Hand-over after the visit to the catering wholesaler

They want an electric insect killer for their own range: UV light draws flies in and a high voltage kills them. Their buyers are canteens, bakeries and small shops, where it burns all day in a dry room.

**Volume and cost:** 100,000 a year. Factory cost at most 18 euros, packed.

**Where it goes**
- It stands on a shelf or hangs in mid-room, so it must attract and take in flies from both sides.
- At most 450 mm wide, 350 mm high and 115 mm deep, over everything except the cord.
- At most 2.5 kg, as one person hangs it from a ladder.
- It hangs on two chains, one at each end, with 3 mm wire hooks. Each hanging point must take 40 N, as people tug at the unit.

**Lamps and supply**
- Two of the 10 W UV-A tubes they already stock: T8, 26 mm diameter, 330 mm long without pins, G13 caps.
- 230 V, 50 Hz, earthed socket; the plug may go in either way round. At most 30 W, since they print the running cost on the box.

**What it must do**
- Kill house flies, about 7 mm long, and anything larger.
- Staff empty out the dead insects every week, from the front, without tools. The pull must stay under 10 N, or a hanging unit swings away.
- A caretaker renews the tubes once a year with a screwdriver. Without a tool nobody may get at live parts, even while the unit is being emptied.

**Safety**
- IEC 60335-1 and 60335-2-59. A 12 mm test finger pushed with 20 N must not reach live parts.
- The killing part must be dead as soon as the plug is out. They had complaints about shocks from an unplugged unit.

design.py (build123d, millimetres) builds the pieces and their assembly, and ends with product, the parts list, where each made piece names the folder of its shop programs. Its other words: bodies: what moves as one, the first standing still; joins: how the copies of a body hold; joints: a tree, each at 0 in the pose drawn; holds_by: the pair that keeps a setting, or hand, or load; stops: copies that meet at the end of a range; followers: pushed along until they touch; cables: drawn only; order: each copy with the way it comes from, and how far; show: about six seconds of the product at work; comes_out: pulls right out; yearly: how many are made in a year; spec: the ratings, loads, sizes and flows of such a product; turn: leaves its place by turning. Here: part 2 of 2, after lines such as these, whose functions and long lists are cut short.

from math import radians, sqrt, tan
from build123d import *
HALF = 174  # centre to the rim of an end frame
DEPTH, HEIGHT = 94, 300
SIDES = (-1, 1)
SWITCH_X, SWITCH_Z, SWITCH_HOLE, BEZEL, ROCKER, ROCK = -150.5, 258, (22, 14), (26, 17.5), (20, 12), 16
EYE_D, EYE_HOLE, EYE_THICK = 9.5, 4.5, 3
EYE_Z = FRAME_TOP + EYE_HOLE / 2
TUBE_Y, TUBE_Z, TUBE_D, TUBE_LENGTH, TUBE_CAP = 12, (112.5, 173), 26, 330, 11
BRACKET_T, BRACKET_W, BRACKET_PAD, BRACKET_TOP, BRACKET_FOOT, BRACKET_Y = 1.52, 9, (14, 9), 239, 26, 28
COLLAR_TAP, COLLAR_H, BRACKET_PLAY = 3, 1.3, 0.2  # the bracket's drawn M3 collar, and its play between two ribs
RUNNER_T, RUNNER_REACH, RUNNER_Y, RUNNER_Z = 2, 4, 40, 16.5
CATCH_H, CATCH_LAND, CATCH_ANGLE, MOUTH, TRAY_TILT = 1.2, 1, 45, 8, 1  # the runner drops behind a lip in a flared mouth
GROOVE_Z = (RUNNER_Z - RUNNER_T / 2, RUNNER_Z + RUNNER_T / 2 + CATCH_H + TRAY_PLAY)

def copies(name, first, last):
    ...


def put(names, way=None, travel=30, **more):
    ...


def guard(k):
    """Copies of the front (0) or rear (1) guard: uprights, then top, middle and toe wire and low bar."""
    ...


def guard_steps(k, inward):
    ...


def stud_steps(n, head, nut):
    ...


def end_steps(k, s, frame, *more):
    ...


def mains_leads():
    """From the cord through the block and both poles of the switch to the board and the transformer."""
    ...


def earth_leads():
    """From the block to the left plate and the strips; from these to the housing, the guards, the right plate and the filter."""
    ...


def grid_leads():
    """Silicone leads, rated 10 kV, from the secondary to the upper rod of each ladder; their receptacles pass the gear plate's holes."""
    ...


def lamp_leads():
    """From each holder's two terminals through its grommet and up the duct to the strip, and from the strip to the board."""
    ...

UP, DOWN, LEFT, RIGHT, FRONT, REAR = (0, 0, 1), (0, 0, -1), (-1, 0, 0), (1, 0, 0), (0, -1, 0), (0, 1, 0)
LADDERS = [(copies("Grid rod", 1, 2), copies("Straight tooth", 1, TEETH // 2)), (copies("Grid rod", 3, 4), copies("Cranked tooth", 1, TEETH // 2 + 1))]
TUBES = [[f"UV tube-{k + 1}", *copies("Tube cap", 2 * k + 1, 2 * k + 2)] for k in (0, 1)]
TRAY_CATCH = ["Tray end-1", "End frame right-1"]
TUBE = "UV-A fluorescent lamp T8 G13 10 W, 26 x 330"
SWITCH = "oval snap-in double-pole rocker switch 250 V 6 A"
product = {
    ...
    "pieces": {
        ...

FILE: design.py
        "Gear plate": {"folder": "gear_plate", "material": "PC V0", "finish": "light grey plastic"},  # a UV-stabilised grade
        "Tie bar": {"folder": "tie_bar", "material": "aluminium 6063-T6", "finish": "aluminium"},
        "Side plate": {"folder": "side_plate", "material": "galvanised steel DX51D", "finish": "zinc steel"},
        "Insulator": {"folder": "insulator", "material": "PBT-GF30 V0", "finish": "white plastic"},

        "Grid rod": {"folder": "grid_rod", "material": "structural steel S355", "finish": "zinc steel"},
        "Straight tooth": {"folder": "straight_tooth", "material": "structural steel S355", "finish": "zinc steel"},
        "Cranked tooth": {"folder": "cranked_tooth", "material": "structural steel S355", "finish": "zinc steel"},
        "Guard upright": {"folder": "guard_upright", "material": "structural steel S355", "finish": "zinc steel"},
        "Guard cross wire": {"folder": "guard_cross_wire", "material": "structural steel S355", "finish": "zinc steel"},
        "Guard low bar": {"folder": "guard_low_bar", "material": "structural steel S355", "finish": "zinc steel"},
        "Guard clip": {"folder": "guard_clip", "material": "steel DC01", "finish": "zinc steel"},
        "Clip bracket": {"folder": "clip_bracket", "material": "steel DC01", "finish": "zinc steel",
                         "threads": [{"male": False, "d": COLLAR_TAP, "pitch": 0.5, "from": [0, 0, 0], "to": [0, 0, BRACKET_T + COLLAR_H]}]},
        "Tray": {"folder": "tray", "material": "aluminium 6063-T6", "finish": "#c9c4b2 paint"},
        "Tray end": {"folder": "tray_end", "material": "ABS V0", "finish": "#15151c plastic"},
        "Ballast board": {"folder": "ballast_board", "material": "FR4", "finish": "green plastic"},
        "UV tube": {"bought": TUBE, "material": "glass", "finish": "#a8ecff plastic", "grams": 38},
        "Tube cap": {"bought": TUBE, "material": "aluminium", "finish": "aluminium", "grams": 3},
        "Lampholder": {"bought": "G13 snap-in rotary lampholder 250 V 2 A with spring contacts", "material": "PC V0", "finish": "white plastic", "grams": 7},
        "Switch": {"bought": SWITCH, "material": "PA6 V0", "finish": "#6c6c74 plastic", "grams": 4},
        "Switch rocker": {"bought": SWITCH, "material": "PA6 V0", "finish": "#6c6c74 plastic", "grams": 1},
        "Transformer": {"bought": "leakage transformer EI48 230 V to 2000 V 5 mA, 4 W, with thermal fuse", "material": "steel", "finish": "dark grey paint", "grams": 270},
        "Terminal block": {"bought": "3-way screw terminal block 250 V with a T1A fuse in the live pole", "material": "PA6 V0", "finish": "white plastic", "grams": 10},
        "Terminal strip": {"bought": "5-way snap-in terminal strip 450 V, push-in entries with release", "material": "PA6 V0", "finish": "white plastic", "grams": 5},
        "Cord bush": {"bought": "snap-in strain-relief bush, cord grip for 6 mm cord", "material": "PA6", "finish": "black plastic", "grams": 1},
        "Plug": {"bought": "earthed mains plug CEE 7/7 on a 3 x 0.75 cord", "material": "PVC", "finish": "black plastic", "grams": 40},
        "Grommet": {"bought": "silicone grommet 8 x 5", "material": "silicone", "finish": "white plastic"},
        "Grid lug": {"bought": "ring terminal 3 mm with a 2.8 push-on tab and its receptacle, tinned brass", "material": "brass C260", "finish": "zinc steel"},
        "Earth lug": {"bought": "toothed ring terminal M4, tinned brass", "material": "brass C260", "finish": "zinc steel"},
        "Clip screw": {"bought": "ISO7045 M3x8"},
        "Earth screw": {"bought": "ISO7045 M4x8"},
        "Stud screw": {"bought": "ISO7045 M4x6"},
        "Earth nut": {"bought": "ISO4032 M4"},
        "Spring washer": {"bought": "split spring washer for M3, 3.1 x 6.2 x 0.8", "material": "steel", "finish": "zinc steel", "grams": 0.1},
        "Insulator screw": {"bought": "TAPPING 2.9x6.5"},
        "Frame screw": {"bought": "TAPPING 2.9x13"},
        **{f"{use} screw": {"bought": "TAPPING 2.9x9.5"} for use in ("Bracket", "Tray", "Gear", "Plate", "Block")},
    },
    "bodies": {"frame": ["Housing-1"], "tray": ["Tray-1", *copies("Tray end", 1, 2), *copies("Tray screw", 1, 4)], "rocker": ["Switch rocker-1"]},
    "joins": [
        # resistance welds at every crossing
        *[[a, b, "weld"] for first, second in (guard(0), guard(1), *LADDERS) for a in first for b in second],
        ["Grid lug-1", "Grid rod-2", "solder"], ["Grid lug-2", "Grid rod-4", "solder"],
        *[[f"Lampholder-{i + 1}", f"Side plate-{i // 2 + 1}", "snap"] for i in range(4)],
        *[[f"Grommet-{i + 1}", f"Side plate-{i // 2 + 1}", "snap"] for i in range(4)],
        # the pins go in and turn a quarter turn, where spring contacts grip them
        *[[f"Tube cap-{c}", f"Lampholder-{h}", "snap"] for c, h in ((1, 1), (2, 3), (3, 2), (4, 4))],
        *[[strip, "Gear plate-1", "snap"] for strip in copies("Terminal strip", 1, 2)],
        ["Switch-1", "Housing-1", "snap"], ["Cord bush-1", "End frame left-1", "snap"],
    ],
    "joints": [
        {"name": "switch", "type": "hinge", "on": "frame", "moves": "rocker", "at": [SWITCH_X, -DEPTH / 2 - 1, SWITCH_Z], "axis": DOWN, "range": [-ROCK, 0], "holds_by": ["Switch-1", "Switch rocker-1"]},
        # the tray's front rides up over the lips as it is drawn, and at the end the runners leave their grooves
        {"name": "tray", "type": "turn-slide", "on": "frame", "moves": "tray", "at": [0, RUNNER_Y, GROOVE_Z[0]], "axis": [0, -1, tan(radians(TRAY_TILT))], "about": LEFT,
         "range": {"slide": [0, 2 * RUNNER_Y], "turn": [0, TRAY_TILT]}, "holds_by": TRAY_CATCH, "comes_out": True},
    ],
    "followers": [{"joint": "tray.turn", "between": TRAY_CATCH, "toward": -1}],
    "stops": [{"joint": "tray.slide", "at": 0, "between": TRAY_CATCH}],
    "order": [
        *[{"group": f"guard {k + 1}", "steps": guard_steps(k, inward)} for k, inward in ((0, 1), (1, -1))],
        *[{"group": f"ladder {k + 1}", "steps": [put(rods), put(teeth, way, 10), put([f"Grid lug-{k + 1}"], end)]}
          for k, ((rods, teeth), way, end) in enumerate(zip(LADDERS, (REAR, FRONT), (RIGHT, LEFT)))],
        *end_steps(0, -1, "End frame left", put(["Terminal block-1"], RIGHT), put(copies("Block screw", 1, 2), RIGHT), put(["Cord bush-1"], LEFT)),  # with the cord connected
        *end_steps(1, 1, "End frame right"),
        *[{"group": f"bracket {i}", "steps": [put([f"Clip bracket-{i}"]), *stud_steps(n, DOWN, UP)]} for i, n in ((1, 3), (4, 4))],
        {"group": "gear", "steps": [put(["Gear plate-1"]), put(["Ballast board-1", "Transformer-1", *copies("Terminal strip", 1, 2)], UP), put(copies("Gear screw", 1, 6), UP),
                                    put(["@bracket 1", "@bracket 4"], DOWN), put(copies("Clip bracket", 2, 3), DOWN), put(copies("Bracket screw", 1, 4), DOWN)]},
        {"group": "tray", "steps": [put(["Tray-1"]), put(["Tray end-1"], RIGHT), put(copies("Tray screw", 1, 2), RIGHT), put(["Tray end-2"], LEFT), put(copies("Tray screw", 3, 4), LEFT)]},
        put(["Housing-1"]), put(["Earth screw-1"], REAR), put(["Earth lug-5"], FRONT, 10), put(["Earth nut-5"], FRONT, 10),
        put(["@gear"], RIGHT, 2 * HALF),  # wired up to its two strips
        put(["Switch-1", "Switch rocker-1"], FRONT),  # its leads are drawn out through the hole and pushed on first
        put(["@End frame left"], LEFT), put(copies("Frame screw", 1, 2), LEFT),  # each frame's leads are connected just before it closes
        put(copies("Tie bar", 1, 2), RIGHT), put(copies("Spring washer", 1, 2), LEFT), put(copies("Frame screw", 3, 4), LEFT),
        put(["@ladder 1", "@ladder 2"], RIGHT),  # then the grid leads are pushed on
        put(["@End frame right"], RIGHT), put(copies("Spring washer", 3, 4), RIGHT), put(copies("Frame screw", 5, 8), RIGHT),
        *[put(tube, REAR, 60, turn={"at": [0, TUBE_Y, z], "axis": RIGHT, "angle": 90}) for tube, z in zip(TUBES, TUBE_Z)],
        *[put([f"@guard {k + 1}"], path=[[0, 0, 2.5], [0, s * 4.3, 0], [0, 0, -8], [0, s * 50, 0]]) for k, s in enumerate(SIDES)],
        *[put(copies(name, 2 * k + 1, 2 * k + 2), way) for k, way in enumerate((FRONT, REAR)) for name in ("Guard clip", "Clip screw")],
        put(["@tray"], path=[[0, 0, CATCH_H + 0.1], [0, -DEPTH - 5, 0]]), put(["Plug-1"], UP),
    ],
    "cables": mains_leads() + earth_leads() + grid_leads() + lamp_leads(),  # the cord is 1.2 m long, and the leads have slack for assembly
    "show": [{"move": {"switch": -ROCK}, "seconds": 0.5}, {"move": {"tray.slide": 70}, "seconds": 1.5}, {"move": {"tray.slide": 0}, "seconds": 1.5},
             {"move": {"switch": 0}, "seconds": 0.5}, {"light": True, "seconds": 2}],
    "spec": {"volts": 230, "watts": 26, "ip": 20, "grams": 2080,
             "loads": [{"on": f"End frame {side}-1", "newtons": 40, "way": UP, "at": [s * (HALF + EYE_THICK / 2), 0, EYE_Z + EYE_HOLE / 2]} for s, side in zip(SIDES, ("left", "right"))]},
}
